**Kick-off: long-range VTOL survey drone**

Our pipeline, power-line and mapping customers work from sites without a runway, and their multicopters cover only a few kilometres per flight. They need a battery-electric fixed-wing drone that takes off and lands vertically. We plan to build 100 a year.

**Performance**
- Payload 3 kg. Mass ready to fly, without payload, 19 kg.
- Two hours of cruise without payload, at 500 W. At least 100 km with full payload.
- 44.4 V nominal supply, to suit our chargers.

**Loads and environment**
- 3.8 g in flight, with a safety factor of 1.5 on top.
- A level landing at 3 g, with payload.
- Outdoor use from -10 to 40 °C, including showers.

**Handling**
- Span no more than 4 m. Nothing longer than 1.6 m once packed, because crews travel by estate car.
- Two people rig it on site with ordinary hand tools.
- Battery power can be cut from outside without a tool.

**Payload interface**
- Customers bring their own cameras, with the 1/4-20 tripod thread of ISO 1222 and a locating pin. The aircraft supplies them with up to 5 A at its main voltage.

**Cost**
- Airframe parts, without drives, batteries and electronics: €5,000 per aircraft.
- All airframe tooling together: €40,000. Volume doesn't justify more.

**Shop and suppliers**
- We have a general workshop for metal, wood and plastics, with bonding, painting, electrical assembly and flight test. Regional suppliers offer composites, mouldings, castings, forgings, extrusions, printed parts, formed sheet, springs, rubber goods and circuit boards.

Please come back with a layout, the sizing behind it, and an honest list of what it will not do.

## Design

**Two hours rules out hovering there**

Plastic skins bring the aircraft to an estimated 21.8 kg before cables, and 24.8 kg with payload. I size for that, not for the target of 19 kg.

Each of four rotors then lifts 61 N. With a 508 mm propeller the ideal power is 61^1.5 / √(2 × 1.225 × 0.203) = 680 W, or about 1,010 W at the shaft with a real blade. All four draw about 4.6 kW. A multicopter would need 9.2 kWh for two hours. Two 6-cell packs of 30 Ah in series hold 44.4 × 30 = 1,330 Wh and already weigh 6.9 kg. A wing must carry the cruise.

**Separate rotors for lift and cruise**

Tilting the front rotors would save the cruise motor. But a lift propeller of 178 mm pitch at 5,800 rpm advances only 17 m/s, less than my cruise speed of 21 m/s. It would be a poor compromise, on two tilting joints that must not fail. I fix four lift rotors and add a pusher of 254 mm pitch, which advances 32 m/s at 7,500 rpm. A pusher also leaves the nose to the pitot and the payload.

Two booms, 500 mm either side of the centre, carry the lift rotors and an H-tail. The discs pass about 130 mm from the pod's side, and the rear ones 60 mm behind the wing. The rotors stand at y -368 and 674, so their middle is at 153, close to the centre of gravity.

**Torque in hand**

A lift motor needs 1,010 W / 607 rad/s = 1.66 N m in hover. It is rated at 1.9 and peaks at 3. Its top speed of 7,500 rpm gives (7,500 / 5,800)² = 1.7 times hover thrust for control, at 2.8 N m. The pusher needs about 500 W / 785 rad/s = 0.64 N m with payload, against 1.2 rated. Both are bought outrunners with their own ball bearings, driving the propellers directly.

An aileron averages 60 mm of chord over 598 mm. At cruise its hinge moment is about 270 Pa × 0.036 m² × 0.06 m × 0.3 = 0.17 N m. The elevator's is similar, and the rudders need less. The servos are rated at 0.65 N m, or 0.33 for the rudders, through one-to-one pushrods.

**A 3.5 m wing in an estate car**

A one-piece wing can't be packed. The wing splits at the root, at each side of the boom and at the tip, and slides onto two carbon tubes of 1,400 mm, the longest packed items. The tubes lie 105 mm apart, so they also resist the panels' pitching moment.

At 3.8 g × 1.5 half the lift is 693 N, acting about 0.74 m out. That gives 513 N m at the centre, before the weight of wings and booms relieves it. The main tube, 30 outside and 27 inside, has a section modulus of 912 mm³ and sees 563 MPa if it works alone. A 7075 tube of that size would be past yield, and would weigh 0.53 kg against 0.29. Carbon it is, with most fibres lengthwise.

In the outer panel a printed block passes about 215 N m from the joiner's sleeve to a thinner spar. Over the 162 mm of sleeve inside it, that is a couple of 1,330 N. Even with all of that moment the carbon spar, 18 by 14 with 363 mm³, sees 592 MPa.

Four thumb screws lock the panels. One cross screw on each side holds the tail tubes in the rear motor mounts.

**Booms that keep the motors square**

A carbon tube, 25 by 22, runs from front to rear mount. At top speed the front motor bends it with 102 N × 368 mm = 38 N m at the saddle. Even if all of that reached the pin hole inside the saddle, where about 480 mm³ are left, the stress would be about 80 MPa. Spring pins through three cross holes set both mounts square to the wing while the glue is wet. The mounts are milled from 7075; the shells round the tube's two ends are only fairings.

**Skins within the tooling budget**

Hand-laid laminate would be lightest, but its hours on every pod half and wing skin don't fit €5,000. Injection moulds for shells over a metre long don't fit €40,000. So I vacuum-form the twelve large skins and covers from ASA, on simple open tools. This sets the splits: the pod on its centre plane, the wing on its chord plane, and a belly that rises 3° for draft.

ASA 1 mm thick would buckle on an empty wing. Routed foam cores support it, with windows no more than 40 mm wide. I estimate 5 MPa in the upper skin at 3.8 g against 7 at buckling. That is a factor of 1.4, just short of 1.5, and still to be tested. Windows of 36 mm must bring it to 1.4 × (40 / 36)² = 1.7, for a little more foam, and that must hold at 40 °C, where ASA is softer. Round the spar block the core leaves 67 mm of skin bare, good for only 7 × (40 / 67)² = 2.5 MPa, so the stress there must still be worked out.

Small shells, control surfaces and fittings are sintered in PA12. At 100 a year they need no tools, and hinges, plug seats and bosses come with them. Hollow ones need holes to let the powder out. Ribs and frames are laser-cut birch plywood; equipment trays, tongues and latches are cut from aluminium sheet.

Nylon shrinks more than a wing on a carbon spar. Over the 374 mm from an aileron's locating hinge to its far end, 30 K makes about 1.2 mm. The other hinges and the outer end have 1.5 mm of play.

**Balance with and without payload**

Three kilograms in the chin would move the centre of gravity from y 162 to 104. The battery tray therefore slides in rails to one of three positions. Moving 6.9 kg aft by 84 mm brings the centre back by 23 mm, to about 128.

**Landing on spring arches**

With payload each rear foot carries 66 N at rest, and about 200 N at 3 g. At the outer screw hole, 151 mm from the toe, a 7075 strip 38 wide and 5 thick sees 30 N m / 135 mm³, about 225 MPa, against about 500 at yield. Steel of that size would weigh nearly three times as much.

**Power, cables and rain**

A 175 A fuse and a loop plug lie between the packs. The plug sits flush in the nose hatch and is pulled by hand. A power board feeds five motor outlets, each behind a 60 A fuse, a 5 A payload outlet and the regulators. Hover draws 26 A per lift motor through root contacts rated at 65 A. The root sockets float in foam, so the contacts don't carry the wing. The lift controllers sit under the booms and the pusher's in an open well in the back, all with their fins in the air. Two hoses join the pitot to its sensor in the nose.

Raised rims round the top hatch openings and drains in the belly lead water out. The chin cover hangs lowest and still needs a drain.

**Order of assembly and service**

Frames, floors and sills are bonded into the left pod skin, and the right one closes it. Each core is bonded into its lower wing skin, then ribs, tubes and cables go in, then the upper skin. Booms and tail follow. Every controller's leads have slack, so it can be lifted out and unplugged.

**Check against the brief**

- Payload 3 kg: to be tested in flight. With the centre of gravity at 128, hover takes 1.66 × 546 / 521 = 1.74 of the 1.9 N m at which each front lift motor is rated, before the weight of cables. That weight must be worked out first.
- 19 kg ready to fly: missed. The estimate is 21.8 kg before cables. Laminate skins are the first way back. They don't fit €5,000, though, so I ask you: may it weigh more, or cost more?
- Two hours at 500 W: to be tested. That takes 1,000 Wh, plus about 190 for three minutes of hover, out of 1,330. It also needs a lift-to-drag ratio near 14, which is ambitious with four stopped rotors. The drag, and the packs' capacity at -10 °C, must be established before release.
- 100 km with payload: to be tested. At an estimated 590 W it takes 780 Wh, plus 230 for hover.
- 44.4 V: met, 2 × 22.2 V. Your chargers: not shown. Each pack has its own plug, so a series charging lead must be added and agreed with the packs' supplier.
- 3.8 g × 1.5: missed by the upper wing skin, at 1.4. The 3 g landing: to be tested. The stresses in tubes and legs are worked out above, but the carbon's strength isn't shown: its supplier must warrant more than 592 MPa, and the boom spar's pin holes need a notch factor. The wing skins and the bonded joints need proof loads.
- Span: met, 3.5 m. Packed length: met, 1.4 m with the lift blades turned across the booms.
- Rigging: thumb screws and ordinary keys suffice; to be tried by two people.
- Power cut without a tool: met, by the loop plug.
- Showers and -10 to 40 °C: to be tested. The hatches have no gaskets, and the controller well drains through the pod. The hatches need seals, and the well a hose to the outside.
- Camera mount: not yet met. The tray has a 6.6 mm screw hole and a hole for the pin, but the 1/4-20 screw is missing. Payload supply: to be tested, as the fuse behind the 5 A outlet has no rating yet. It must be a 7.5 A one, loaded to 5 / 7.5 = 67%, and tested at 40 °C.
- Cost and tooling: not costed. Formed skins, tool-free printed shells and laser-cut frames serve both, but quotes must settle it.
- 100 a year: no process here needs more volume.

Limits and open points:
- The lift motors stand square, so yaw in hover comes from reaction torque alone, and the aircraft must turn its nose into the wind. The wind it can hold has to be calculated.
- Losing one lift rotor in hover loses the aircraft. The autopilot must therefore fence every hover, and each change to or from cruise while the rotors still carry weight, inside a cleared circle, with the crew outside. Its radius has to be worked out from height, speed and wind, and may rule out tight sites. How much room do yours have?
- The pusher's tip passes 38 mm above the ground, so its blades must be parked level. That takes a position sensor on its motor and a controller that stops it there.
- Changing packs means undoing two hatch screws.
- The chin cover has no window, so a camera that looks down needs one cut.

The model that follows has none of these changes yet. The hover fence, the narrower windows, the pusher's sensor and controller, the payload fuse, the charging lead, the camera screw, the seals, the chin cover's drain and the well's hose must all be in before it is released to fly.

design.py (build123d, millimetres) builds the pieces and their assembly, and ends with product, the parts list, where each made piece names the folder of its shop programs. Its other words: bodies: what moves as one, the first standing still; joins: how the copies of a body hold; joints: a tree, each at 0 in the pose drawn; loops: pins that close a linkage; cables: drawn only; order: each copy with the way it comes from, and how far; show: about six seconds of the product at work; yearly: how many are made in a year; spec: the ratings, loads, sizes and flows of such a product; drives: what moves each axis; tools: tool points with their payload; balances: it walks, flies, swims or balances. Part 1 of 4:

FILE: design.py
"""Twin-boom lift-plus-cruise VTOL drone. x: toward the left wing, y: aft from the root leading edge, z: up from the feet."""
import math
from bisect import bisect
from functools import cache

from build123d import *


# ================================================================ sizes
# Pod: y, half width and height of the chine, height of the back, half width and height of the belly
BELLY, KEEL = 170, 3  # the belly rises 3 degrees from its keel, as draft
POD = [(-556, 7, 257, 264, 4, 250), (-547, 27, 255, 282, 17, 236), (-517, 57, 253, 314, 39, 213), (-460, 92, 252, 357, 67, 186),
       (-380, 113, 250, 389, 88, 168), (-300, 120, 248, 402, 93, 165), (-215, 116, 246, 394, 88, BELLY), (-100, 111, 242, 372, 81, BELLY),
       (20, 108, 240, 352, 79, BELLY), (165, 106, 238, 338, 80, BELLY), (300, 102, 238, 328, 83, BELLY), (415, 90, 238, 310, 77, BELLY),
       (490, 74, 239, 291, 60, 178), (566, 45, 241, 277, 28, 203)]
NOSE_Y, PITOT_Z, PUSHER_Z = POD[0][0], POD[0][2], POD[-1][2]
COWL_Y, NOSE_BLOCK, PITOT_HOLE, SCREW_WELL = 470, 18, 8.3, 8.6
HATCH_Z, HATCH_END, HATCH_SCREWS = 338, -80, (-455, -94)
CHIN_Z, CHIN_END, CHIN_SCREW = 228, -227, (94, -246, 202)
CHIN_LUG, LUG_T, RIVET_MARK, RIVET_PITCH = 3, 11, 2.5, 15
CHIN_SILL_Y, CHIN_HOOK, HOOK_FOOT = -520, (16, 4.5, 5), 20  # the hook over the sill's front edge: width, thickness, reach
COWL_VENT, COWL_VENT_AT, COWL_DRAIN = (32, 8), (12, 500), 4  # air for the pusher motor, on top
DECK_Z, DECK_ENDS, DECK_SCREWS = 304, (122, 306), (132, 296)  # the avionics hatch
ANTENNA_Y, ANTENNA_Z, ANTENNA_TOP, ANTENNA_BOSS, ANTENNA_SEAT, PUCK_Y, PUCK_Z = -42, 364, 574, 18, 11, 165, 339
BLEND, BLEND_EDGE = (-62, 410, 38, 44), 1.3  # where the wing root runs out on the pod: front, rear, below and above the chine
CHINE_RELIEF = (-57, 406, 235, 243)  # there the wing root stands clear of the chine's edge: from y to y, from z to z
ROOT_WINDOW = (70, 250, 40, 20)  # for the wing's cables: y, z, length, height
TRIM, LIP, COAMING = 0.09, (2, 7), 3  # left off a formed skin's trimmed edges; the rib under a sill's opening, and over it, which keeps out the rain that passes the seam
STRIP_W, DRAINS, DRAIN_D, LIMBER = 20, (14, (-100, 234, 409)), 4, (40, BELLY + 8)  # strips behind the pod's seam; drains: x, y; the frames' notch for water: width, top
WELL, WELL_AT, WELL_TILT, WELL_RIM = (48, 116, 9.5), (390, 294), 6, 6  # the open well in the back for the pusher's controller: width, length, radius; y and z of its floor
POD_WALL, BOOM_WALL, SKIN, FLANGE, WEB, SEAM = 1.6, 1.5, 1, 3, 1.2, 0.5

# Wing stations: x, leading edge y and z, chord, thickness in per cent; the tip's also roll
ROOT_X, BOOM_X, SADDLE, TIP_X = 195, 500, 35, 1420
CAMBER, INCIDENCE, THICK = 3, 2, 12.5
EDGE, WING_EDGE = 1.2, 2 * SKIN  # thickness of trailing edges
ROOT = (ROOT_X, 0, 243, 366, THICK)
OUTBOARD = (BOOM_X + SADDLE, 22, 245, 338, THICK)
INBOARD = (BOOM_X - SADDLE, *OUTBOARD[1:])
AT_TIP = (TIP_X, 105, 253, 217, THICK)
TIP = [(1500, 116, 254, 203, 12.3, 0), (1580, 135, 255, 183, 12, 3), (1645, 164, 260, 158, 11.5, 10), (1697, 206, 273, 129, 11, 26),
       (1730, 254, 297, 100, 10.5, 45), (1744, 296, 322, 77, 10, 60), (1749, 328, 342, 60, 9.5, 70)]
# Carbon tubes along the span: y, z, outside and inside diameter, where they end
MAIN_JOINER, REAR_JOINER = (145, 252, 30, 27, 700), (250, 245, 16, 14, 700)
JOINERS = (MAIN_JOINER, REAR_JOINER)
SLEEVES = [(*tube[:2], tube[2] + 2, tube[2] + 0.2, ROOT_X - FLANGE) for tube in JOINERS]  # phenolic tubes round them, in the pod and in each panel
WING_SPAR, TIP_JOINER = (178, 256, 18, 14, TIP_X), (178, 256, 13.8, 11, 1540)
STAB_SPAR = (1172, 220, 12, 10, 484)
TIP_JOINER_LENGTH, SLIDE, BOND, RIB = 220, 0.3, 0.2, 3
HINGE_RIB_X, SKIN_GAP, CUTOUT_CORNER, CORE_GLUE = 797, 0.5, 2.2, 0.15
SPAR_BLOCK_END, SPAR_BLOCK_WALL, SPAR_BLOCK_WEB, SPAR_BLOCK_ARM = MAIN_JOINER[4] + SLIDE, 2, 16, (6, 18)  # its arm to the rear sleeve: thickness, height
# Foam cores: their ends, rear edge, the notches for spar block and arm (y to y, x to x), the edge ahead of the aileron (x, y, y),
# the servo's pocket (x to x, y to y, depth), and the cables' troughs (y and z at each end, width)
INNER_CORE, OUTER_CORE, CORE_END, CORE_CORNER = (222, 440), (562, 1400), 322, 6.5
BLOCK_NOTCH, ARM_NOTCH, AILERON_NOTCH, SERVO_POCKET = (125, 192), (691, 706, 266), (789, 262, 258), (1016, 1099, 194, 272, 18)
INNER_TROUGH, OUTER_TROUGH = ((76, 250), (97, 250), 28), ((218, 250), (218, 257), 16)
# The cores' windows: webs, widest window, and bands of them, each with the x of its ties and the y of its front and rear edge at both ends
CORE_WEB, CORE_WINDOW = 5, 40
INNER_BANDS = [((226, 331, 436), *edges) for edges in (((16, 34), (55, 73)), ((60, 78), (100, 118)), ((166, 166), (236, 236)), ((264, 264), (316, 316)))]
OUTER_BANDS = [((566, 709), (39, 52), (119, 119)), ((709, 880, 1050, 1225, 1396), (52, 117), (164, 164)), ((566, 688), (198, 198), (236, 236)), ((566, 786), (272, 272), (316, 316)),
               *((ties, *edges) for ties in ((709, 860, 1013), (1102, 1250, 1396)) for edges in (((192, 192), (229, 229)), ((234, 234), (253, 253))))]
# Where the ribs end, and their windows, each from y to y; the inner panel's ribs are solid between the joiners, where they pass on its torque
RIB_END, HINGE_RIB, TIP_RIB_END, REAR_WINDOW = 330, (263, 320), 296, (268, 295)
INNER_RIB = 6  # thickness of the inner panel's two ribs
ROOT_WINDOWS, BOOM_WINDOW, OUTER_WINDOWS, TIP_WINDOWS = ((16, 34), REAR_WINDOW), (204, 234), ((38, 72), (102, 122), REAR_WINDOW), ((120, 162), (204, 240))
COMPASS, COMPASS_AT = (22, 10, 14), (222, 255)  # in the left tip rib, far from all heavy current
ROOT_LOCK, BOOM_LOCK = (118, 116, 285, 338), (513, 87, 273, 296)  # thumb screws: x, y, seat, top
ROOT_KNOB, BOOM_KNOB, KNOB_STEM, KNOB_CHAMFER = (19, 10), (12, 11), 9, 1  # diameter and height of their knurled heads
ROOT_STUD, BOOM_STUD, STUD_HOLE, KNOB_THREAD, KNOB_DRILL = 50, 40, 5.8, 15, 18  # M5
TONGUE_W, TONGUE_T, TONGUE_Z, TONGUE_HEAD, TONGUE_NOSE = 14, 5, 249, (10, 22), 7.5
TONGUE_PLAY, TONGUE_LEAD = 0.5, (1.2, 3)  # all round in its slot; the flare of the slot's mouth, and its depth
BOOM_SCREWS, BUSH = ((50, 249), (190, 249)), (10, 13, 18)  # y and z; diameter, length and flange of their bushes
LATCH_L, LATCH_W, LATCH_T, LATCH_PITCH, TIP_LATCH_Y, STAB_LATCH_Y = 28, 9, 1.5, 20, 193, 1222
POWER_PLUG, SIGNAL_PLUG, PLUG_DEPTH, TAIL_PLUG_D = (56, 16), (16, 8), 12, 12
SUPPLY_PLUG, PHASE_PLUG, LEAD_PLUG_DEPTH = (20, 9), (22, 8), 8  # at the controllers and the lift motors
CUSHION = (3, 10)  # wall and depth of the foam in which a root socket floats
CUSHIONED = tuple(size + 2 * CUSHION[0] for size in POWER_PLUG)
ROOT_PLUG_AT, SADDLE_PLUG_AT, BOOM_PLUG_AT, STAB_PLUG_AT = (70, 250), (93, 250), (220, 248), (1254, 220)
MAIN_PLUG_AT, MAIN_PLUG_TILT, MAIN_PLUG_D, MAIN_PLUG_L, MAIN_NOSE = (0, -408, 356), 20, 36, 22, (26, 18, 14)  # the main switch, flush in the top of the nose hatch

# Boom: y, half width, bottom, top, fullness
BOOM_Z, FRONT_Y, REAR_Y, TUBE_D, TUBE_BORE = 220, -368, 674, 25, 22
BOOM_FRONT = [(-416, 6, 214, 226, 0.6), (-411, 22, 207, 233, 0.65), (-396, 37, 201, 237, 0.8), (FRONT_Y, 46, 199, 238, 0.9), (-335, 39, 200, 238, 0.85),
              (-300, 28, 202, 238, 0.75), (-250, 25, 203, 238, 0.72), (-100, 26, 203, 239, 0.72), (0, 30.5, 203, 244, 0.83)]
BOOM_MID = [BOOM_FRONT[-1], (60, 32, 203, 250, 0.92), (300, 32, 203, 247, 0.92), (372, 29.5, 203, 242, 0.82)]
BOOM_REAR = [BOOM_MID[-1], (480, 25, 203, 238, 0.72), (570, 26, 203, 238, 0.72), (608, 29, 202, 238, 0.75), (642, 40, 200, 238, 0.85), (REAR_Y, 46, 199, 238, 0.9),
             (704, 39, 200, 238, 0.85), (732, 25, 202, 238, 0.7), (762, 18, 203, 237, 0.6), (808, 15.5, 204.5, 235.5, 0.6)]
# Motor mount, about the motor's axis and the boom's
MOUNT_W, MOUNT_HALF, MOUNT_LOW, MOUNT_TOP, MOUNT_DECK, MOUNT_POCKET, MOUNT_CORNER, MOUNT_NOTCH = 38, 21, -15, 19, 5, 31, 4.5, (12, 4)
SOCKET_D, SOCKET_BORE, SOCKET_LEAD, SPAR_SOCKET, TAIL_SOCKET, TAIL_BLOCK, TAIL_LOCK = 29, 25.1, 0.5, 40, 56, 41, 34
MOUNT_HOLE, PLUG_BORE, SPACER_CHAMFER = 4.5, TAIL_PLUG_D + 0.1, 0.4
FERRULE_COLLAR, FERRULE_SPIGOT, FERRULE_LEAD, FERRULE_HOLLOW = TAIL_SOCKET + SEAM, 45, (1, 3), (18, 20)  # the collar fills the socket; hollow: its diameter, and where it begins
CLOCK_PIN, CLOCK_PIN_Y, SADDLE_PIN_Y = (4, 30), 41, MAIN_JOINER[0]  # spring pins through the spar, from the motor's axis and in the saddle
CLOCK_PINS_Y = (FRONT_Y + CLOCK_PIN_Y, SADDLE_PIN_Y, REAR_Y - CLOCK_PIN_Y)
FRONT_CRADLES, REAR_CRADLES = (-285, -150, -6), (378, 490, 595)  # where the arms' shells bear on the spar
PHASE_WAY, PHASE_SLOT = (MOUNT_W / 2 + 0.1 + PHASE_PLUG[1] / 2, -10, 4), (24, 10)  # a motor's plug beside its mount, and the slot over it
DRIVER_HOLE = 8.2  # under each screw of a lift motor
MOTOR_CIRCLE, PROP_CIRCLE = 30, 20
ESC_Y, ESC_SEAT, ESC_HOLES, ESC_SOCKET = (143, 251), 202, (28, 96), (15.5, 28)
LIFT_MOTOR, PUSH_MOTOR = (68, 29, 5, 24, 28), (56, 52, 8, 12, 14)  # diameter, height, base, teeth, magnets
PUSHER_COLLAR, WASHER_T, ESC_TAB = 7, 3, 2
LIFT_PROP, PUSH_PROP = (508, 178, 52, 9), (406, 254, 40, 14)  # diameter, pitch, widest chord, hub height
BLADE = [(0.05, 0.42, 7), (0.14, 0.55, 6), (0.26, 0.92, 4.6), (0.4, 1, 3.8), (0.6, 0.84, 3), (0.8, 0.6, 2.2), (0.94, 0.38, 1.6), (1, 0.2, 1.2)]  # radius, chord, thickness
ROTOR_ANGLES, PUSHER_ANGLE = (50, 42, -56, -20), 8

# Tail. Stations of the fins: z, leading edge y, 0, chord, thickness
STAB, STAB_END = (1128, BOOM_Z, 222, 10), 455
STAB_SPLIT = 60  # a bonded seam, so that the halves fit the printer
STAB_PIN_Y, STAB_RIB_X, STAB_WINDOWS = 1280, (-320, -190, -70, 190, 320), ((1140, 1160), (1186, 1268))
FIN_LOW = ((86, 1150, 0, 98, 9.5), (BOOM_Z, 1105, 0, 197, 9.5))
FIN_HIGH = ((BOOM_Z, 1107, 0, 254, 9.5), (524, 1239, 0, 119, 9.5))
BULLET = [(1101, 14), (1118, 16.5), (1160, 18), (1230, 17), (1310, 11.5), (1368, 3.5)]
TAIL_BOND, FIN_SPAR_Y, FIN_SPAR_D, FIN_SPAR_FOOT, FIN_SPIGOT = 90, 1274, 6, 208, (1209, 10, 7)
FIN_RIB, LOWER_FIN_RIB = (390, [(1200, 1255)]), (145, [(1150, 1215)])  # z and window
FIN_ESCAPES, STUB_ESCAPES, DRAIN_Y = (330, 440), ((1148, 8), (1200, 8), (1300, 5)), 1190  # holes that let the powder out

# Control surfaces: the ends of the hinge (span, y), its knuckles, the horn, and the pushrod's length
AILERON_HINGE = ((801, 279), (1399, 272), (830, 1025, 1215, 1370), 1075, 62)
ELEVATOR_HINGE = ((-395, 1301), (395, 1301), (-365, -190, -30, 30, 190, 365), 1, 92)
RUDDER_HINGE = ((250, 1315), (490, 1315), (268, 470), 294, 92)
HINGE_D, KNUCKLE, GAP = 2, 6, 1
AILERON_PLAY = 1.5  # the knuckle by the horn locates an aileron; at the others, and at its outer end, it has this room to grow and shrink
AILERON_PIN, ELEVATOR_PIN, RUDDER_PIN, PIN_POINT = 627, 880, 280, 0.6  # the elevator's stands out of the stabiliser into the left fairing, which keeps it in
FUNNEL, PIN_GROOVE, PIN_LAND = (7, 4), 3, 8  # funnels that catch a pin's point; the open groove in a rudder's nose, between lands
# Servos: length, thickness, height, pitch of the lugs
BIG_SERVO, SMALL_SERVO = (35.5, 15, 32, 43), (30, 10, 32, 37)
ARM, HORN_T, TRAY_T, SERVO_SHAFT, LUG_X = 17, 2, 1.5, 9, -13
TRAY_X, TRAY_SCREW_X, TRAY_CORNER = (-47, 12), (-43.5, 8.5), 2

LEG_Y, LEG_T, LEG_BEND, LEG_ANGLE, LEG_SHOULDER, LEG_TOE = (-179, 384), 5, 28, 62, 54, 190
LEG_TOP, LEG_TOP_W, LEG_FOOT_W, LEG_SCREWS, LEG_HOLE, LEG_PAD_END = BELLY - 1.5, 38, 26, (-39, -13, 13, 39), 5.5, 66
HARDPOINT, CHEEK_W, GUSSET = (104, 20, 6), 30, (72, 8, 215)  # the cheeks beside it lead a landing into the sides; their gussets: x, thickness, top
# Inside of the pod
FLOOR, FRAME_T, FIREWALL_T = BELLY + 6.5, 6, 4
BATTERY, BATTERY_Y, STRAP_AT, STRAP_W, STRAP_T = (106, 212, 66), -83, (20, 64), 25, 1.5  # straps: from the packs' front
TRAY_Z, SHEET, BATTERY_TRAY_W, TRAY_BEND, TRAY_BACK = 186, 3, 130, 3, (76, 138, 26)  # the tray's folded back: width, clear height, reach of its lip
PACK_Z = TRAY_Z + SHEET
TRIM_STEPS, PACK_PLAY, PACK_PAD = (0, 48, 84), 3, (70, 110, 5)  # the tray slides aft for a payload of 0, 1.5 and 3 kg; play at the stop; the foam pad at the back
STOP, STOP_HOLE, STOP_PITCH, STOP_WINDOW, STOP_STUD = (92, 28, 140), 15, 72, (56, 40, 8), 28  # the front stop: width, foot, height; windows for the plugs
MAT, PACK_SOCKET_Z, PACK_PLUG, PACK_NOSE = (96, 200, 1.5), 54, (40, 20, 25), (34, 14, 14)  # a pack's plug: grip and keyed nose
PLUG_GRIP = 0.04  # a power plug's nose is this much over its socket, for the grip of its spring contacts
FUSE, FUSE_AT, FUSE_PITCH, FUSE_EAR = (64, 26, 20), (-441, 328), 76, 3
BOARD, BOARD_CORNER, BOARD_Y, BOARD_Z = (120, 156, 2), 3, 234, 182
BOARD_HOLES = [(s * 55, y) for y in (-64, 46) for s in (-1, 1)]
BOARD_PLUGS = {"plus": (25, -69), "minus": (-14, -69), "payload": (-38, -69), "pusher": (0, -17),
               "left front": (50, -17), "left rear": (36, -17), "right front": (-50, -17), "right rear": (-36, -17),
               "left signals": (38, 72), "right signals": (-38, 72), "pulses": (0, 72), "autopilot": (40, 54), "backup": (24, 62)}
TERMINAL_HOLE, TERMINAL_PINS = 1.475, [(2.54 * (i - 2.5), 2.54 * (k - 2.5)) for i in range(6) for k in range(6)]  # M8 press-fit terminal of 36 pins
RAIL_X = BATTERY_TRAY_W / 2 + SEAM + 2  # outside of the battery tray's rails
MIDDLE_FRAME = (-15, ((RAIL_X + BOND, BELLY - 10), (RAIL_X + BOND, TRAY_Z + 6), (78, TRAY_Z + 6), (88, 240), (60, 328), (20, 344)))  # y, and the corners of its window
MAIN_FRAME = (118.5, ((76, TRAY_Z), (88, 240), (72, 296), (20, 325)))
REAR_FRAME = (320, ((68, TRAY_Z), (84, 238), (56, 292), (20, 310)))
DAMPER_D, DAMPER_H = 10, 10
PAYLOAD_TRAY, PAYLOAD_AT, PAYLOAD_DAMPERS = (140, 120, 3), (-316, CHIN_Z + 6), (122, 100)
PAYLOAD_SOCKET, PAYLOAD_SOCKET_AT = (24, 10), (-82, -316, CHIN_Z)  # power and data for the payload; its mouth looks down into the chin
PILOT_TRAY, PILOT_AT, PILOT_DAMPERS = (76, 106, 2), (214, 268), (60, 72)
TAIL_TRAY, TAIL_TRAY_Z, RADIO_X, RAIL = (104, 136, 2), 192, -26, (4, 3)  # rails: reach under and over the tray, wall
TAIL_TRAY_Y = COWL_Y - FIREWALL_T - SLIDE - TAIL_TRAY[1] / 2
SENSOR_AT, SPACER, SPACER_AT, PLATE_T, COWL_SCREW_X = (-500, CHIN_Z + FLANGE), (10, 5, 52), (50, 44), 3, 52
HATCH_OPENING, DECK_OPENING = (-374, -320, -260, -180, -108), (142, 190, 240, 286)  # the y of their corners
CHIN_OPENING, CHIN_OPENING_W, CHIN_WINDOW_W = (-486, -440, -380, -300, -259), 112, 120
TRAY_WINDOW, BACK_WINDOW = (84, 84, 12), (48, 44, 8)  # width, length, radius
PAYLOAD_WINDOW, PILOT_WINDOW, RADIO_WINDOW, TAIL_WINDOW = (26, 80, 8, 35), (8, 50, 3, 29), (20, 50, 8), (38, 112, 8, 22)  # width, length, radius, x
FIREWALL_WINDOWS = [(76, 26, 10, 0, PUSHER_Z), (56, 16, 7, 0, 278), *((40, 24, 8, s * 40, 197) for s in (1, -1))]  # width, height, radius, x, z
RING_W, PLATE_SLOT, PLATE_SLOT_Z, PLATE_NOTCH = 9, (16, 7, 3), 20, (16, 23, 3)
FIREWALL_SCREWS = [(s * x, z) for x, z in ((63, 218), (46, 272)) for s in (1, -1)]
GROMMET, GROMMET_AT = (19, 25, 30, 27, 2.5), (0, 209)  # bore, groove, flange, bead, and their thickness; the pusher's plug passes its hole, and it slips over that plug
CAMERA_HOLE, CAMERA_PIN = 6.6, (5.2, 14)  # for the 1/4-20 tripod screw of a camera and its locating pin, ISO 1222

DEADRISE = math.tan(math.radians(KEEL))
COARSE = {2: 0.4, 3: 0.5, 4: 0.7, 5: 0.8}  # pitches of ISO metric threads
X, Y, Z = Vector(1, 0, 0), Vector(0, 1, 0), Vector(0, 0, 1)
CUT, UP, FAR = Mode.SUBTRACT, (Align.CENTER, Align.CENTER, Align.MIN), 700
FIN_PLANE = Plane((-BOOM_X, 0, 0), x_dir=Z, z_dir=-X)  # the right fin's span, chord and outer side


# ================================================================ features
def block(x0, x1, y0, y1, z0, z1, mode=Mode.ADD, at=Location()):
    with Locations(at * Pos((x0 + x1) / 2, (y0 + y1) / 2, (z0 + z1) / 2)):
        Box(abs(x1 - x0), abs(y1 - y0), abs(z1 - z0), mode=mode)


def post(start, way, d, length, mode=Mode.ADD, at=Location()):
    with Locations(at * aim(start, way)):
        Cylinder(d / 2, length, align=UP, mode=mode)


def funnel(mouth, way, d, bore, depth, mode=Mode.ADD):
    with Locations(aim(mouth, way)):
        Cone(d / 2, bore / 2, depth, align=UP, mode=mode)


def aim(at, way):
    return Plane(Vector(at), z_dir=way).location


def corners(w, h):
    return [(x * w / 2, y * h / 2) for y in (-1, 1) for x in (-1, 1)]


def bolt_circle(d):
    return corners(d / math.sqrt(2), d / math.sqrt(2))


def mirrored(piece):
    with BuildPart() as other:
        mirror(piece, about=Plane.YZ)
    return other.part


def across(place, flat="y"):
    """The place on the other side of the aircraft, for a piece that is symmetric along its own axis flat."""
    p, flip = Plane(place), lambda v: Vector(-v.X, v.Y, v.Z)
    return Plane(flip(p.origin), x_dir=flip(p.x_dir) * (-1 if flat == "x" else 1), z_dir=flip(p.z_dir) * (-1 if flat == "z" else 1)).location


def pairs(places, flat="y"):
    return [*places, *(across(p, flat) for p in places)]


def shell(skin, room, inside, cuts):
    """A printed shell: its skin, hollowed by the room except for what stands inside, and then pierced."""
    with BuildPart() as piece:
        add(skin)
        add(room.cut(inside.part), mode=CUT)
        add(cuts.part, mode=CUT)
    return piece.part


def insert_hole(place, size=3, mode=Mode.ADD):
    post((0, 0, 0.5), -Z, size + 1, 2 * size + 1, mode, place)


def plug_seat(place, size):
    block(-size[0] / 2 - 2, size[0] / 2 + 2, -size[1] / 2 - 2, size[1] / 2 + 2, RIB, PLUG_DEPTH + 2, at=place)


def plug_pocket(place, size):
    w, h = size[0] / 2, size[1] / 2
    block(-w - BOND, w + BOND, -h - BOND, h + BOND, -1, PLUG_DEPTH, at=place)
    block(-w + 2, w - 2, -h + 1, h - 1, PLUG_DEPTH, PLUG_DEPTH + 5, at=place)


def facing(x, at, way=1):
    """A place on a wing joint at x, whose z runs along the span and whose x along the chord."""
    return Plane((x, *at), x_dir=Y, z_dir=X * way).location


# ================================================================ outer shapes
def between(rows, count):
    """Rows at even steps on curves that pass through the given ones and never overshoot them."""
    steps = [math.hypot(b[0] - a[0], max(abs(v - u) for u, v in zip(a[1:], b[1:]))) for a, b in zip(rows, rows[1:])]
    rates = [[(v - u) / h for u, v in zip(a, b)] for a, b, h in zip(rows, rows[1:], steps)]
    slopes = [rates[0], *([2 * p * q / (p + q) if p * q > 0 else 0 for p, q in zip(a, b)] for a, b in zip(rates, rates[1:])), rates[-1]]
    out = []
    for i in range(count):
        s, k = i * sum(steps) / (count - 1), 0
        while k < len(steps) - 1 and s > steps[k]:
            s, k = s - steps[k], k + 1
        t, h = s / steps[k], steps[k]
        out.append([(1 + 2 * t) * (1 - t) ** 2 * a + t * (1 - t) ** 2 * h * p + t * t * (3 - 2 * t) * b + t * t * (t - 1) * h * q
                    for a, b, p, q in zip(rows[k], rows[k + 1], slopes[k], slopes[k + 1])])
    return out


def station_at(a, b, x):
    """The row at x on the straight taper through rows a and b."""
    return tuple(u + (v - u) * (x - a[0]) / (b[0] - a[0]) for u, v in zip(a, b))


def slope(rows, k, column):
    a, b = rows[max(k - 1, 0)], rows[min(k + 1, len(rows) - 1)]
    return (b[column] - a[column]) / (b[0] - a[0])


def leaning(rows, k, column):
    """How much wider a wall is across the rows than square to itself, where that column slopes."""
    return math.hypot(1, slope(rows, k, column))


@cache
def pod_rows(wall, count):
    rows = between(POD, count)
    inset = []
    for k, row in enumerate(rows):
        shift = wall * slope(rows, k, 1) / leaning(rows, k, 1)
        inset.append([row[0] + shift, *(row[c] + shift * slope(rows, k, c) + way * wall * leaning(rows, k, c) for c, way in enumerate((-1.05, 0, -1, -0.7, 1), 1))])
    return inset


def pod_row(y, wall=0):
    rows = pod_rows(wall, 240)
    k = bisect([r[0] for r in rows], y)
    return station_at(rows[k - 1], rows[k], y)


def pod_edges(y, w, chine, top, b, belly):
    """A domed back from chine to chine, sloping sides, round bilges and a nearly flat belly."""
    h, at = top - chine, lambda x, z: Vector(x, y, z)
    dome = [(w, 0), (0.97 * w, 0.44 * h), (0.62 * w, 1.38 * h)]
    back = Edge.make_bezier(*[at(x, chine + z) for x, z in dome], *[at(-x, chine + z) for x, z in dome[::-1]])
    keel, bilge = at(0, belly), belly + b * DEADRISE
    left, right = ([at(s * w, chine), at(s * b, bilge) * 0.78 + at(s * w, chine) * 0.22, at(s * b, bilge), at(s * b, bilge) * 0.8 + keel * 0.2] for s in (1, -1))
    return [back, Edge.make_line(*right[:2]), Edge.make_bezier(*right[1:]), Edge.make_line(right[3], keel),
            Edge.make_line(keel, left[3]), Edge.make_bezier(*left[:0:-1]), Edge.make_line(left[1], left[0])]


def pod_width(y, z, wall=0):
    """Half the pod's width at that place."""
    row = pod_row(y, wall)
    _, w, chine, _, b, belly = row
    if z <= chine:
        return w + (b - w) * (chine - z) / (chine - belly - b * DEADRISE)
    back, low, high = pod_edges(*row)[0], 0, 0.5
    for _ in range(14):
        mid = (low + high) / 2
        low, high = (mid, high) if (back @ mid).Z < z else (low, mid)
    return (back @ low).X


def foil_point(station, f, side, camber=CAMBER, incidence=INCIDENCE):
    """The point at fraction f of the chord, on the upper face (1), the lower face (-1) or the mean line (0)."""
    (x, y, z, chord, thick), edge = station[:5], WING_EDGE if camber == CAMBER else EDGE
    rise = camber / 100 * chord * 6.2 * f * (1 - f) * (1 - 0.8 * f + 0.2 * f * f) + side * (thick / 200 * chord * fullness(f) + f * edge / 2)
    a = math.radians(incidence)
    return Vector(x, y + f * chord * math.cos(a) + rise * math.sin(a), z - f * chord * math.sin(a) + rise * math.cos(a))


def fullness(f):
    """Thickness of a NACA four-digit section at fraction f of its chord, 1 where it is thickest."""
    return abs(2.969 * math.sqrt(f) - 1.26 * f - 3.516 * f ** 2 + 2.843 * f ** 3 - 1.036 * f ** 4)


def foil_points(station, camber=CAMBER, incidence=INCIDENCE, wall=0, aft=0.9, roll=0, steps=12):
    """Points round an aerofoil from the lower trailing edge, or round the room in it, which ends at the fraction aft."""
    point = lambda u: foil_point(station, u * u, math.copysign(1, u), camber, incidence)
    end, points = math.sqrt(aft) if wall else 1, []
    for k in range(-steps, steps + 1):
        u = end * k / steps
        along = (point(min(u + 0.002, 1)) - point(max(u - 0.002, -1))).normalized()
        p = point(u) + Vector(0, along.Z, -along.Y) * wall
        up = p.Z - station[2]
        points.append(Vector(p.X - up * math.sin(math.radians(roll)), p.Y, station[2] + up * math.cos(math.radians(roll))))
    return points


def ring(points):
    return Wire([Edge.make_spline(points, parameters=list(range(len(points)))), Edge.make_line(points[-1], points[0])])


def fairing(wall=0):
    """The left wing root, which leaves the root section along the span and runs out on the pod's side, or the room in it."""
    front, rear, below, above = BLEND
    root = foil_points((ROOT_X - FLANGE * bool(wall), *ROOT[1:]), wall=wall)
    landing = []
    for k in range(-12, 13):
        f = (k / 12) ** 2 * (0.9 if wall else 1)
        y = front + 2 * wall + f * (rear - front)
        landing.append(Vector(0, y, pod_row(y)[2] + math.copysign(((above if k > 0 else below) - 2 * wall) * fullness(f) ** 0.8 + f * EDGE / 2, k)))
    rings = []
    for t in (0, 0.08, 0.2, 0.35, 0.5, 0.65, 0.8, 0.92, 1):
        total = 1 + 0.8 * t * (1 - t)
        out, spread = (1 - t) ** 2 / total, t * t / total
        places = [p + (q - p) * spread for p, q in zip(root, landing)]
        rings.append([Vector(out * root[0].X + (1 - out) * (pod_width(p.Y, p.Z) + BLEND_EDGE - 1.15 * wall), p.Y, p.Z) for p in places])
    wires, deep = [ring(points) for points in rings], ring([Vector(70, q.Y, q.Z) for q in landing])
    faces = [Face(wires[0]), *Shell.make_loft(wires).faces(), *Shell.make_loft([wires[-1], deep], True).faces(), Face(deep)]
    return Solid(Shell(faces)).fix()


@cache
def pod(wall=0):
    """The pod, or the room that a wall of that thickness leaves in it."""
    return Solid.make_loft([Wire(pod_edges(*row)) for row in pod_rows(wall, 40)])


def boom_body(rows, count, wall=0, side=0):
    """A length of boom, flattened oval in section; side 1 or -1 gives its upper or lower half."""
    rows, wires = between(rows, count), []
    for k, (y, w, z0, z1, full) in enumerate(rows):
        w, mid = w - wall * leaning(rows, k, 1), BOOM_Z - side * bool(wall)
        outline = [(1, 0), (1, full), (0.9 * full, 1.6 - full / 2)]
        arch = lambda z: Edge.make_bezier(*[Vector(s * u * w, y, mid + v * (z - mid)) for s in (1, -1) for u, v in outline[::s]])
        upper, lower = arch(z1 - wall * leaning(rows, k, 3)), arch(z0 + wall * leaning(rows, k, 2))
        wires.append(Wire([upper if side > 0 else lower, Edge.make_line((-w, y, mid), (w, y, mid))] if side else [upper, lower]))
    return Solid.make_loft(wires)


class Foil:
    """A straight-tapered flying surface through stations a and b."""

    def __init__(self, a, b, camber=0, incidence=0):
        self.a, self.b, self.shape = a, b, (camber, incidence)
        nose = self.points(a[0])[12]
        chord = foil_point(a, 1, 0, *self.shape) - nose
        up = (self.points(b[0])[12] - nose).cross(chord)
        self.chord_plane = Plane(nose, x_dir=chord.cross(up), z_dir=up)

    def point(self, x, y, side=0):
        station = station_at(self.a, self.b, x)
        return foil_point(station, (y - station[1]) / station[3], side, *self.shape)

    def points(self, x, wall=0, aft=0.9):
        return foil_points(station_at(self.a, self.b, x), *self.shape, wall, aft)

    def solid(self, x0, x1, wall=0, aft=0.9):
        return Solid.make_loft([ring(self.points(x, wall, aft)) for x in (x0, x1)], True)

    def core(self, side, x0, x1, plinth=6):
        """The room under the upper (1) or lower (-1) skin, carried on through the chord plane; it lies about that plane."""
        wires = []
        for x in (x0, x1):
            points = [self.chord_plane.to_local_coords(p) for p in self.points(x, SKIN, 1 - 0.7 * SKIN / self.a[3])[::side]]
            face = Edge.make_spline(points, parameters=list(range(len(points)))).trim(points[12], points[-1])
            feet = [face @ end + Vector(0, (2 * end - 1) * plinth / 12, 0) - self.chord_plane.to_local_coords(self.chord_plane.origin + Z) * side * plinth for end in (1, 0)]
            wires.append(Wire([face, *Wire.make_polygon([face @ 1, *feet, face @ 0], close=False).edges()]))
        return Solid.make_loft(wires, True)

    def underside(self, x, y):
        """A place on the lower skin, whose z points out of it."""
        span, chord = self.point(x + 10, y, -1) - self.point(x - 10, y, -1), self.point(x, y + 10, -1) - self.point(x, y - 10, -1)
        return Plane(self.point(x, y, -1), x_dir=span, z_dir=chord.cross(span)).location


class Control:
    """A control surface cut from a foil between the hinge's ends (x, y), and its servo, whose arm and horn are parallel and equally long."""

    def __init__(self, foil, start, end, knuckles, horn_x, rod, servo):
        self.foil, self.x0, self.x1, self.knuckles, self.rod, self.servo = foil, start[0], end[0], knuckles, rod, servo
        self.start, self.axis = foil.point(*start), (foil.point(*end) - foil.point(*start)).normalized()
        hinge, self.shaft_z = self.hinge(horn_x), TRAY_T + servo[1] / 2
        skin = Plane(foil.underside(horn_x + sum(TRAY_X) / 2, hinge.Y - rod + SERVO_SHAFT))
        inward = (self.axis * skin.z_dir.dot(self.axis) - skin.z_dir).normalized()
        self.hinge_z = (hinge - skin.origin).dot(inward)
        self.hinge_y = math.sqrt(rod ** 2 - (self.hinge_z - self.shaft_z) ** 2)
        self.tray = Plane(hinge - inward.cross(self.axis) * self.hinge_y - inward * self.hinge_z, x_dir=self.axis, z_dir=inward).location
        self.horn = self.tray * Pos(0, self.hinge_y, self.hinge_z)

    def hinge(self, x):
        return self.start + self.axis * ((x - self.start.X) / self.axis.X)

    def nose(self, x):
        return self.foil.point(x, self.hinge(x).Y, 1).Z - self.hinge(x).Z

    def solid(self, x0, x1, wall=0):
        wires = []
        for x in (x0, x1):
            h, r, outline = self.hinge(x), self.nose(x) - wall, self.foil.points(x)
            tail = (outline[0] + outline[-1]) / 2
            tail = h + (tail - h) * (1 - 1.1 * wall / r)
            wires.append(Wire([Edge.make_three_point_arc(h + Z * r, h - Y * r, h - Z * r),
                               *Wire.make_polygon([h - Z * r, tail - Z * EDGE / 2, tail + Z * EDGE / 2, h + Z * r], close=False).edges()]))
        return Solid.make_loft(wires, True)

    def cove(self, wall=0):
        """What the fixed part gives up to the surface, or that and a wall round it."""
        wires = []
        for x in (self.x0 - GAP - 8 * wall, self.x1 + GAP + 8 * wall):
            h, r = self.hinge(x), self.nose(x) + 0.6 + wall
            half = [(-r, 0.42 * r), (r, 2.42 * r), (120, 30)]
            wires.append(Wire.make_polygon([h + Y * y + Z * z * s for s in (1, -1) for y, z in half[::s]]))
        return Solid.make_loft(wires, True)

    def bay_frame(self, rim=2):
        """The frame and screw bosses of the servo bay."""
        y0, y1 = tray_ends(self.servo)
        block(TRAY_X[0] - rim, TRAY_X[1] + rim, y0 - rim, y1 + rim, -3, TRAY_T + 1.5, at=self.tray)
        for x, y in tray_holes(self.servo):
            post((x, y, 0), Z, 6, 8, at=self.tray)

    def hinge_cuts(self):
        """The cove less its knuckles, and the hinge pin's bore."""
        add(self.cove())
        for x in self.knuckles:
            h = self.hinge(x)
            block(x - KNUCKLE / 2, x + KNUCKLE / 2, h.Y - 20, h.Y, h.Z - 2.6, h.Z + 2.6, CUT)
            post((x - KNUCKLE / 2, h.Y, h.Z), X, 5.2, KNUCKLE, CUT)
        post(self.hinge(self.x0 - 8), self.axis, HINGE_D + BOND, self.x1 - self.x0 + 80)
        for x in self.knuckles:  # the pin comes from the far end
            funnel(self.hinge(x + KNUCKLE / 2 + 0.1), -self.axis, HINGE_D + 1.6, HINGE_D, 0.9)
        funnel(self.hinge(self.x1 + GAP + 8 * WEB + 0.1), -self.axis, HINGE_D + 3, HINGE_D, 3)

    def bay_cuts(self, play=SLIDE):
        y0, y1 = tray_ends(self.servo)
        block(TRAY_X[0] - play, TRAY_X[1] + play, y0 - play, y1 + play, -4, TRAY_T, at=self.tray)
        block(TRAY_SCREW_X[0] + 3.5, TRAY_SCREW_X[1] - 3.5, y0 + 1.5, y1 - 1.5, 0, TRAY_T + 2, at=self.tray)
        for x, y in tray_holes(self.servo):
            post((x, y, 0), Z, 1.75, 9, at=self.tray)

    def surface(self, x0, x1, hollow=True, play=SLIDE):
        """The moving part, with notches for the knuckles and a slot for the horn. The pin bears in short lands, and funnels lead it into each."""
        knuckles = [x for x in self.knuckles if x0 < x < x1]
        locating = min(knuckles, key=lambda x: abs(x - self.horn.position.X))
        half = {x: KNUCKLE / 2 + (0 if x == locating else play - SLIDE) for x in knuckles}
        with BuildPart() as piece:
            add(self.solid(x0, x1))
            if hollow:
                walls = [(x0 + 2, 1), (x1 - 2, -1), *((x + way * (half[x] + 3), way) for x in knuckles for way in (1, -1))]
                with BuildPart(mode=CUT):
                    add(self.solid(x0 + 2, x1 - 2, 0.9))
                    for x in knuckles:
                        block(x - half[x] - 3, x + half[x] + 3, 0, self.hinge(x).Y + 13, 0, FAR, CUT)
                    for x, way in walls:
                        post(self.hinge(x - way), self.axis * way, FUNNEL[0] + 1.6, FUNNEL[1] + 1, CUT)
                    block(-4, 2, -15, 19.5, -15, 3, CUT, self.horn)
                    for x, way in ((x0 - 1, X), (x1 + 1, -X)):  # powder escapes
                        post(self.hinge(x) + Y * 9 + Z * 0.3, way, 4.5, 4.5)
                for x, way in walls:
                    funnel(self.hinge(x + way * (FUNNEL[1] + 0.1)), -self.axis * way, FUNNEL[0], HINGE_D, FUNNEL[1], CUT)
            else:
                a, b = (x + way * (KNUCKLE / 2 + PIN_LAND) for x, way in zip(knuckles, (1, -1)))
                h = self.hinge(a)
                block(a, b, 0, h.Y + PIN_GROOVE / 2, h.Z - PIN_GROOVE / 2, h.Z + PIN_GROOVE / 2, CUT)
                funnel(self.hinge(a + 0.1), -self.axis, FUNNEL[0] - 2, HINGE_D, FUNNEL[1], CUT)
            for x in knuckles:
                block(x - half[x] - SLIDE, x + half[x] + SLIDE, 0, self.hinge(x).Y + 4, -FAR, FAR, CUT)
            block(-HORN_T - 0.1, 0.1, 3.9, 18.1, -15, 1.5, CUT, self.horn)
            post(self.hinge(x0 - 1), self.axis, HINGE_D + SLIDE, x1 - x0 + 3, CUT)
        return piece.part


def tray_ends(servo):
    return -SERVO_SHAFT - 11, servo[0] - SERVO_SHAFT + 11


def tray_holes(servo):
    return [(x, y) for x in TRAY_SCREW_X for y in (tray_ends(servo)[0] + 4, tray_ends(servo)[1] - 4)]


def lug_holes(servo):
    return [(servo[0] + s * servo[3]) / 2 - SERVO_SHAFT for s in (-1, 1)]


INNER_WING, MID_WING, OUTER_WING = (Foil(a, b, CAMBER, INCIDENCE) for a, b in ((ROOT, INBOARD), (INBOARD, OUTBOARD), (OUTBOARD, AT_TIP)))
TAILPLANE, UPPER_FIN, LOWER_FIN = Foil((0, *STAB), (BOOM_X, *STAB)), Foil(*FIN_HIGH), Foil(*FIN_LOW)
AILERON = Control(OUTER_WING, *AILERON_HINGE, BIG_SERVO)
ELEVATOR = Control(TAILPLANE, *ELEVATOR_HINGE, BIG_SERVO)
RUDDER = Control(UPPER_FIN, *RUDDER_HINGE, SMALL_SERVO)
TIP_LATCH = OUTER_WING.underside(TIP_X, TIP_LATCH_Y) * Pos(0, 0, 0.3)
STAB_LATCH = TAILPLANE.underside(STAB_END, STAB_LATCH_Y) * Pos(0, 0, -0.2)


# ================================================================ pod
def pod_zone(x0, x1, y0, y1, z0, z1):
    return Solid.make_box(x1 - x0, y1 - y0, z1 - z0, Plane((x0, y0, z0)))


def opening(ys, z, margin, end=None):
    """An opening in a level flange at height z, that margin inside the skin."""
    half = [(min(pod_width(y, z) - margin, end or FAR), y) for y in ys]
    with BuildSketch(Plane.XY.offset(z)) as sketch:
        Polygon(*half, *[(-x, y) for x, y in half[::-1]], align=None)
        fillet(sketch.vertices(), 5)
    return sketch.sketch


def well_opening():
    with BuildSketch(Plane.XY.offset(WELL_AT[1] - 15)) as sketch:
        with Locations((0, WELL_AT[0])):
            RectangleRounded(*WELL)
    return sketch.sketch


def make_pod_skin_left():
    # The halves meet on the centre line, where both are bonded to the strips, floors and sills behind the seam
    with BuildPart() as piece:
        add(pod() & pod_zone(TRIM, FAR, NOSE_Y + TRIM, COWL_Y - TRIM, 0, FAR))
        add(pod(POD_WALL), mode=CUT)
        block(-1, FAR, -FAR, HATCH_END, HATCH_Z, FAR, CUT)
        block(-1, FAR, -FAR, CHIN_END, 0, CHIN_Z, CUT)
        block(-1, FAR, *DECK_ENDS, DECK_Z, FAR, CUT)
        post((0, ANTENNA_Y, HATCH_Z), Z, ANTENNA_BOSS + SEAM, 40, CUT)
        post((0, NOSE_Y - 1, PITOT_Z), Y, PITOT_HOLE, 10, CUT)
        for y in LEG_Y:
            for x in LEG_SCREWS[2:]:
                post((x, y, BELLY - 1), Z, LEG_HOLE, 10, CUT)
        for y in DRAINS[1]:
            post((DRAINS[0], y, BELLY - 1), Z, DRAIN_D, 10, CUT)
        extrude(well_opening(), 60, mode=CUT)
        for y, z, d, *_ in SLEEVES:
            post((0, y, z), X, d + SEAM, FAR, CUT)
        with BuildSketch(Plane.YZ):
            with Locations(ROOT_WINDOW[:2]):
                SlotOverall(*ROOT_WINDOW[2:])
        extrude(amount=FAR, mode=CUT)
    return piece.part


def make_pod_skin_right():
    return mirrored(make_pod_skin_left())


# The pod's frames, sills, floors, trays and fittings
def fitted(features):
    """Features trimmed to the inside of the pod, less the glue line."""
    return features.part & pod(POD_WALL + BOND)


def keel_strip(y0, y1):
    block(-STRIP_W / 2, STRIP_W / 2, y0, y1, 0, BELLY + POD_WALL + 2)


def spine_strip(y0, y1):
    add(pod_zone(-STRIP_W / 2, STRIP_W / 2, y0, y1, PITOT_Z, FAR) - pod(POD_WALL + BOND + WEB))


def leg_pad(y):
    """A flat seat for the hardpoint, which lies between two ribs and two cheeks."""
    block(-LEG_SHOULDER, LEG_SHOULDER, y - LEG_TOP_W / 2, y + LEG_TOP_W / 2, 0, FLOOR)
    for side in (-1, 1):
        block(-LEG_SHOULDER, LEG_SHOULDER, y + side * (HARDPOINT[1] / 2 + BOND), y + side * (HARDPOINT[1] / 2 + 2.2), 0, FLOOR + HARDPOINT[2])
        block(side * (HARDPOINT[0] / 2 + BOND), side * FAR, y - CHEEK_W / 2, y + CHEEK_W / 2, 0, TRAY_Z - SEAM)
        block(side * GUSSET[0], side * FAR, y - GUSSET[1] / 2, y + GUSSET[1] / 2, 0, GUSSET[2])


def leg_holes(y):
    for x in LEG_SCREWS:
        post((x, y, FLOOR), -Z, LEG_HOLE, 10, CUT)


MAIN_PLUG = Pos(*MAIN_PLUG_AT) * Rot(MAIN_PLUG_TILT, 0, 0)
MAIN_PLUG_HOLE = (MAIN_PLUG_D + 4, round((MAIN_PLUG * Pos(0, 0, MAIN_PLUG_L)).position.Y, 1))  # in the hatch: diameter, y
FUSE_SCREWS = [Pos(s * FUSE_PITCH / 2, *FUSE_AT) * Rot(180, 0, 0) for s in (1, -1)]
HATCH_SEAT, WELL_FLOOR = HATCH_Z + COAMING, Pos(0, *WELL_AT) * Rot(-WELL_TILT, 0, 0)
PAYLOAD_OUTLET = Plane(PAYLOAD_SOCKET_AT, x_dir=Y, z_dir=-Z).location
CHIN_LOCKS = pairs([aim(CHIN_SCREW, X)])
CHIN_HOLES = [(SCREW_WELL, 0, 0)] + [(RIVET_MARK, u, v) for u, v in corners(RIVET_PITCH, RIVET_PITCH)]


def sill(z, ends, hole, screws, seat):
    """A ledge inside an opening, with a coaming round its hole, and inserts for the screws of its hatch."""
    with BuildPart() as ledge:
        block(-FAR, FAR, *ends, z - FLANGE, z)
        rim = offset(hole, LIP[0], mode=Mode.PRIVATE)
        extrude(rim, -LIP[1])
        extrude(rim, COAMING)
        extrude(hole, 12, both=True, mode=CUT)
        for y in screws:
            post((0, y, seat), -Z, 12, 10)
    with BuildPart() as piece:
        add(fitted(ledge))
        for y in screws:
            insert_hole(Pos(0, y, seat), 4, CUT)
    return piece.part


def make_hatch_sill():
    """Its front carries the main switch's socket, and under it the main fuse."""
    with BuildPart() as piece:
        add(sill(HATCH_Z, (HATCH_SCREWS[0] - 22, HATCH_END), opening(HATCH_OPENING, HATCH_Z, 9), HATCH_SCREWS, HATCH_SEAT))
        post((0, 0, -RIB), -Z, MAIN_PLUG_D + 5, MAIN_PLUG_L + 2 - RIB, at=MAIN_PLUG)
        for screw_place in FUSE_SCREWS:
            x, y, z = screw_place.position
            post((x, y, z), Z, 9, HATCH_Z - 1 - z)
            block(x - 1, x + 1, y - 14, HATCH_OPENING[0] - 1, HATCH_Z - LIP[1], HATCH_Z - 1)
            insert_hole(screw_place, mode=CUT)
        post((0, 0, 0), -Z, MAIN_PLUG_D + BOND, MAIN_PLUG_L, CUT, MAIN_PLUG)
        post((0, 0, 0), -Z, MAIN_PLUG_D - 5, MAIN_PLUG_L + 12, CUT, MAIN_PLUG)
    return piece.part


def make_deck_sill():
    return sill(DECK_Z, DECK_ENDS, deck_opening(), DECK_SCREWS, DECK_Z)


def make_chin_sill():
    hole = opening(CHIN_OPENING, CHIN_Z, 12, CHIN_OPENING_W / 2)
    with BuildPart() as ledge:
        block(-FAR, FAR, CHIN_SILL_Y, CHIN_END + FRAME_T, CHIN_Z, CHIN_Z + FLANGE)
        extrude(offset(hole, LIP[0], mode=Mode.PRIVATE), FLANGE - LIP[1])
        extrude(hole, 12, both=True, mode=CUT)
        for x, y in corners(*PAYLOAD_DAMPERS):
            post((x, PAYLOAD_AT[0] + y, PAYLOAD_AT[1]), -Z, 12, 8)
            block(x + math.copysign(DAMPER_D / 2 + SEAM, x), math.copysign(FAR, x), PAYLOAD_AT[0] + y - 2, PAYLOAD_AT[0] + y + 2, CHIN_Z, PAYLOAD_AT[1] + DAMPER_H - 3)
        plug_seat(PAYLOAD_OUTLET * Rot(180, 0, 0) * Pos(0, 0, -1), PAYLOAD_SOCKET)
        plug_seat(PAYLOAD_OUTLET * Rot(180, 0, 0), PAYLOAD_SOCKET)
    with BuildPart() as piece:
        add(fitted(ledge))
        with BuildPart(mode=CUT):
            plug_pocket(PAYLOAD_OUTLET * Rot(180, 0, 0), PAYLOAD_SOCKET)
        for x, y in corners(*PAYLOAD_DAMPERS):
            insert_hole(Pos(x, PAYLOAD_AT[0] + y, PAYLOAD_AT[1]), mode=CUT)
    return piece.part


def make_chin_lug():
    _, y, z = CHIN_SCREW
    with BuildPart() as piece:
        block(-LUG_T / 2, LUG_T / 2, y - 8, CHIN_END, z - 7, CHIN_Z)
        post((-LUG_T / 2, y, z), X, 5, LUG_T, CUT)
    return piece.part


def make_chin_hook():
    """It holds up the front of the chin cover, and goes over the sill as the cover slides aft."""
    (width, thick, reach), back, ledge = CHIN_HOOK, CHIN_SILL_Y - SEAM, CHIN_Z + FLANGE + SLIDE
    with BuildPart() as hook:
        with BuildSketch(Plane.YZ):
            Polygon((back - thick, 0), (back - thick + HOOK_FOOT, 0), (back - thick + HOOK_FOOT, CHIN_Z - SEAM), (back, CHIN_Z - SEAM), (back, ledge),
                    (CHIN_SILL_Y + reach - 2, ledge), (CHIN_SILL_Y + reach, ledge + 1), (CHIN_SILL_Y + reach, ledge + FLANGE), (back - thick, ledge + FLANGE), align=None)
        extrude(amount=width / 2, both=True)
    with BuildPart() as piece:
        add(fitted(hook))
    return piece.part


def make_nose_block():
    with BuildPart() as tip:
        block(-FAR, FAR, NOSE_Y + 3, NOSE_Y + NOSE_BLOCK, 0, FAR)
        spine_strip(NOSE_Y + NOSE_BLOCK - 2, HATCH_SCREWS[0] - 26)
        post((0, NOSE_Y, PITOT_Z), Y, PITOT_HOLE, NOSE_BLOCK, CUT)
    with BuildPart() as piece:
        add(fitted(tip))
    return piece.part


def make_antenna_seat():
    with BuildPart() as pad:
        post((0, ANTENNA_Y, ANTENNA_Z - ANTENNA_SEAT), Z, 32, 20)
        spine_strip(HATCH_END + SEAM, MIDDLE_FRAME[0] - FRAME_T / 2 - SEAM)
    with BuildPart() as piece:
        add(fitted(pad))
        post((0, ANTENNA_Y, ANTENNA_Z), -Z, ANTENNA_BOSS, ANTENNA_SEAT)
        post((0, ANTENNA_Y, ANTENNA_Z), -Z, 10.3, ANTENNA_SEAT, CUT)
    return piece.part


def make_spine_strip():
    with BuildPart() as strip:
        spine_strip(MIDDLE_FRAME[0] + FRAME_T / 2 + SEAM, MAIN_FRAME[0] - FRAME_T / 2 - SEAM)
    with BuildPart() as piece:
        add(fitted(strip))
    return piece.part

def make_controller_well():
    """It holds the pusher's controller outside the pod, with its fins in the air that runs to the propeller."""
    width, length = (size / 2 + WELL_RIM for size in WELL[:2])
    with BuildPart() as tub:
        block(-width, width, -length + 2, length - 2, -2, 40, at=WELL_FLOOR)
        for x, y in corners(*ESC_HOLES):
            post((x, y, 0), -Z, 8, 8, at=WELL_FLOOR)
    with BuildPart() as room:
        extrude(well_opening(), 60)
        block(-FAR, FAR, -FAR, FAR, 0, 60, Mode.INTERSECT, WELL_FLOOR)
    with BuildPart() as piece:
        add(fitted(tub))
        add(room.part, mode=CUT)
        for x, y in corners(*ESC_HOLES):
            insert_hole(WELL_FLOOR * Pos(x, y, 0), mode=CUT)
        for place in ESC_SOCKETS:
            block(-12, 12, -5, 5, -1, 4, CUT, WELL_FLOOR * place)
        post((WELL_RIM, WELL[1] / 2 - DRAIN_D, 1), -Z, DRAIN_D, 5, CUT, WELL_FLOOR)  # it drips through the tail tray's window to the rear drain
    return piece.part


PACK_FRONT = BATTERY_Y - BATTERY[1] / 2
STOP_Y, BACK_Y = PACK_FRONT - PACK_PLAY, PACK_FRONT + BATTERY[1] + PACK_PAD[2]
STOP_SCREWS = [(s * STOP_PITCH / 2, STOP_Y - STOP_HOLE) for s in (1, -1)]


def make_front_floor():
    """The front legs' seat, and the grooved rails in which the battery tray slides; the stop's thumb screws dip into a pair of its index holes."""
    half, y0, y1 = BATTERY_TRAY_W / 2 + SEAM, CHIN_END + FRAME_T + SEAM, MAIN_FRAME[0] - FRAME_T / 2 - SEAM
    under_straps = TRAY_Z - STRAP_T - SEAM
    with BuildPart() as floor:
        leg_pad(LEG_Y[0])
        for s in (1, -1):
            block(s * half, s * RAIL_X, y0, y1, 0, PACK_Z + SEAM + 2)
            block(s * (half - 8), s * half, y0, y1, TRAY_Z - 2.5, TRAY_Z)
            block(s * (half - 5), s * half, y0, y1, PACK_Z + SEAM, PACK_Z + SEAM + 2)
        for y in (STOP_SCREWS[0][1] + TRIM_STEPS[-1], MIDDLE_FRAME[0], y1 - 20):
            block(-RAIL_X, RAIL_X, y - 1.5, y + 1.5, 0, under_straps)
            block(-LIMBER[0] / 2, LIMBER[0] / 2, y - 1.5, y + 1.5, 0, LIMBER[1], CUT)
            block(-STRIP_W / 4, STRIP_W / 4, y - 1.5, y + 1.5, 0, under_straps)
        keel_strip(y0, y1)
        for x, y in STOP_SCREWS:
            block(x - 6, x + 6, y, LEG_Y[0] - LEG_TOP_W / 2 + 1, 0, FLOOR)
            for step in TRIM_STEPS:
                post((x, y + step, under_straps), -Z, 12, 20)
    with BuildPart() as piece:
        add(fitted(floor))
        leg_holes(LEG_Y[0])
        for x, y in STOP_SCREWS:
            for step in TRIM_STEPS:
                post((x, y + step, under_straps), -Z, STUD_HOLE, 7.5, CUT)
    return piece.part


def make_centre_floor():
    with BuildPart() as floor:
        keel_strip(MAIN_FRAME[0] + FRAME_T / 2 + SEAM, REAR_FRAME[0] - FRAME_T / 2 - SEAM)
        for x, y in BOARD_HOLES:
            with BuildSketch(Plane.XZ.offset(-BOARD_Y - y)):
                Polygon((0, 0), (x * 1.15, 0), *[(u, BELLY + POD_WALL + 1.8 + abs(u) * DEADRISE) for u in (x * 1.15, 0)], align=None)
            extrude(amount=8, both=True)
            post((x, BOARD_Y + y, BOARD_Z), -Z, 7.5, 9)
    with BuildPart() as piece:
        add(fitted(floor))
        for x, y in BOARD_HOLES:
            insert_hole(Pos(x, BOARD_Y + y, BOARD_Z), mode=CUT)
    return piece.part


def make_rear_floor():
    half, nose, top = TAIL_TRAY[0] / 2 + SLIDE, TAIL_TRAY_Y - TAIL_TRAY[1] / 2 - BOND, TAIL_TRAY_Z + TAIL_TRAY[2] + SLIDE
    with BuildPart() as floor:
        leg_pad(LEG_Y[1])
        keel_strip(REAR_FRAME[0] + FRAME_T / 2 + SEAM, LEG_Y[1])
        block(-STRIP_W / 2, STRIP_W / 2, LEG_Y[1], COWL_Y - FIREWALL_T - RING_W - SEAM, 0, FLOOR)
        for s in (1, -1):  # grooved rails: the tail tray slides in from behind, and the firewall shuts it in
            for y0, y1 in ((nose - RAIL[1], LEG_Y[1] - 11), (LEG_Y[1] + 11, COWL_Y - FIREWALL_T - RING_W - 12)):
                block(s * (half - RAIL[0]), s * (half + RAIL[1]), y0, y1, 0, top + RAIL[1])
        block(-half, half, nose, FAR, TAIL_TRAY_Z, top, CUT)
    with BuildPart() as piece:
        add(fitted(floor))
        leg_holes(LEG_Y[1])
    return piece.part


def make_firewall_ring():
    back = COWL_Y - FIREWALL_T
    with BuildPart() as band:
        block(-FAR, FAR, back - RING_W, back, 0, FAR)
        add(pod(POD_WALL + 4), mode=CUT)
        for x, z in FIREWALL_SCREWS:
            block(x - math.copysign(5, x), math.copysign(FAR, x), back - RING_W, back, z - 5, z + 5)
    with BuildPart() as piece:
        add(fitted(band))
        for x, z in FIREWALL_SCREWS:
            insert_hole(aim((x, back, z), Y), mode=CUT)
    return piece.part


def make_avionics_bridge():
    """It lies across the two sleeves and carries the autopilot's dampers."""
    (front, *_), (rear, rear_z, *_) = SLEEVES
    half, top = PILOT_DAMPERS[0] / 2, PILOT_AT[1]
    with BuildPart() as piece:
        for s in (1, -1):
            block(s * (half - 5), s * (half + 5), front + 4, rear + 12, top - 8, top)
            block(s * (half - 5), s * (half + 5), front + 4, front + 22, top - 15, top)
            block(s * (half - 5), s * (half + 5), rear - 12, rear + 12, rear_z + 2, top)
        for y in (PILOT_AT[0] - 24, PILOT_AT[0] + 18):
            block(-half, half, y, y + 6, top - 4, top)
        for y, z, d, *_ in SLEEVES:
            post((-FAR / 2, y, z), X, d + BOND, FAR, CUT)
        block(-FAR, FAR, 0, front + 9, 0, FAR, CUT)
        for x, y in corners(*PILOT_DAMPERS):
            insert_hole(Pos(x, PILOT_AT[0] + y, top), mode=CUT)
    return piece.part


def make_leg_pad():
    """A wedge between the keeled belly and the flat top of a leg arch; its ends stand out over the bends."""
    with BuildPart() as piece:
        with BuildSketch(Plane.XZ):
            edge = BELLY - 0.1 + LEG_PAD_END * DEADRISE
            Polygon((-LEG_PAD_END, LEG_TOP), (LEG_PAD_END, LEG_TOP), (LEG_PAD_END, edge), (0, BELLY - 0.1), (-LEG_PAD_END, edge), align=None)
        extrude(amount=LEG_TOP_W / 2, both=True)
        leg_holes(0)
    return piece.part


def lid_screws(ys, z, holes=False):
    """Sunk screws that draw a hatch down on its flange."""
    for y in ys:
        if holes:
            post((0, y, z - 1), Z, 4.5, 6)
            post((0, y, z + FLANGE), Z, SCREW_WELL, 70)
        else:
            post((0, y, z), Z, 12, 70)


def cover(zone):
    with BuildPart() as piece:
        add(pod() & zone)
        add(pod(POD_WALL), mode=CUT)
    return piece.part


def make_nose_hatch():
    with BuildPart() as piece:
        add(cover(pod_zone(-FAR, FAR, -FAR, HATCH_END - SEAM, HATCH_Z + TRIM, FAR)))
        for y in HATCH_SCREWS:
            post((0, y, HATCH_Z), Z, SCREW_WELL, 70, CUT)
        post((0, MAIN_PLUG_HOLE[1], HATCH_Z), Z, MAIN_PLUG_HOLE[0], 70, CUT)
    return piece.part


def hatch_post(y):
    """It carries a sunk screw from the hatch's skin down to the sill."""
    with BuildPart() as column:
        post((0, y, HATCH_SEAT), Z, 16, 70)
    with BuildPart() as piece:
        add(fitted(column))
        with BuildPart(mode=CUT):
            lid_screws([y], HATCH_SEAT, holes=True)
    return piece.part


def make_front_hatch_post():
    return hatch_post(HATCH_SCREWS[0])


def make_rear_hatch_post():
    return hatch_post(HATCH_SCREWS[1])


def make_plug_collar():
    """Under the hatch's skin; the main plug's sealing ring runs in it."""
    with BuildPart() as collar:
        post((0, 0, 8), Z, MAIN_PLUG_D + 11, 30, at=MAIN_PLUG)
    with BuildPart() as piece:
        add(fitted(collar))
        post((0, 0, 0), Z, MAIN_PLUG_D + 2 * SEAM, 40, CUT, MAIN_PLUG)
    return piece.part


def make_chin_cover():
    with BuildPart() as piece:
        add(cover(pod_zone(-FAR, FAR, -FAR, CHIN_END - SEAM, 0, CHIN_Z - TRIM)))
        for place in CHIN_LOCKS:
            for d, u, v in CHIN_HOLES:
                post((u, v, -9), Z, d, 30, CUT, place)
    return piece.part
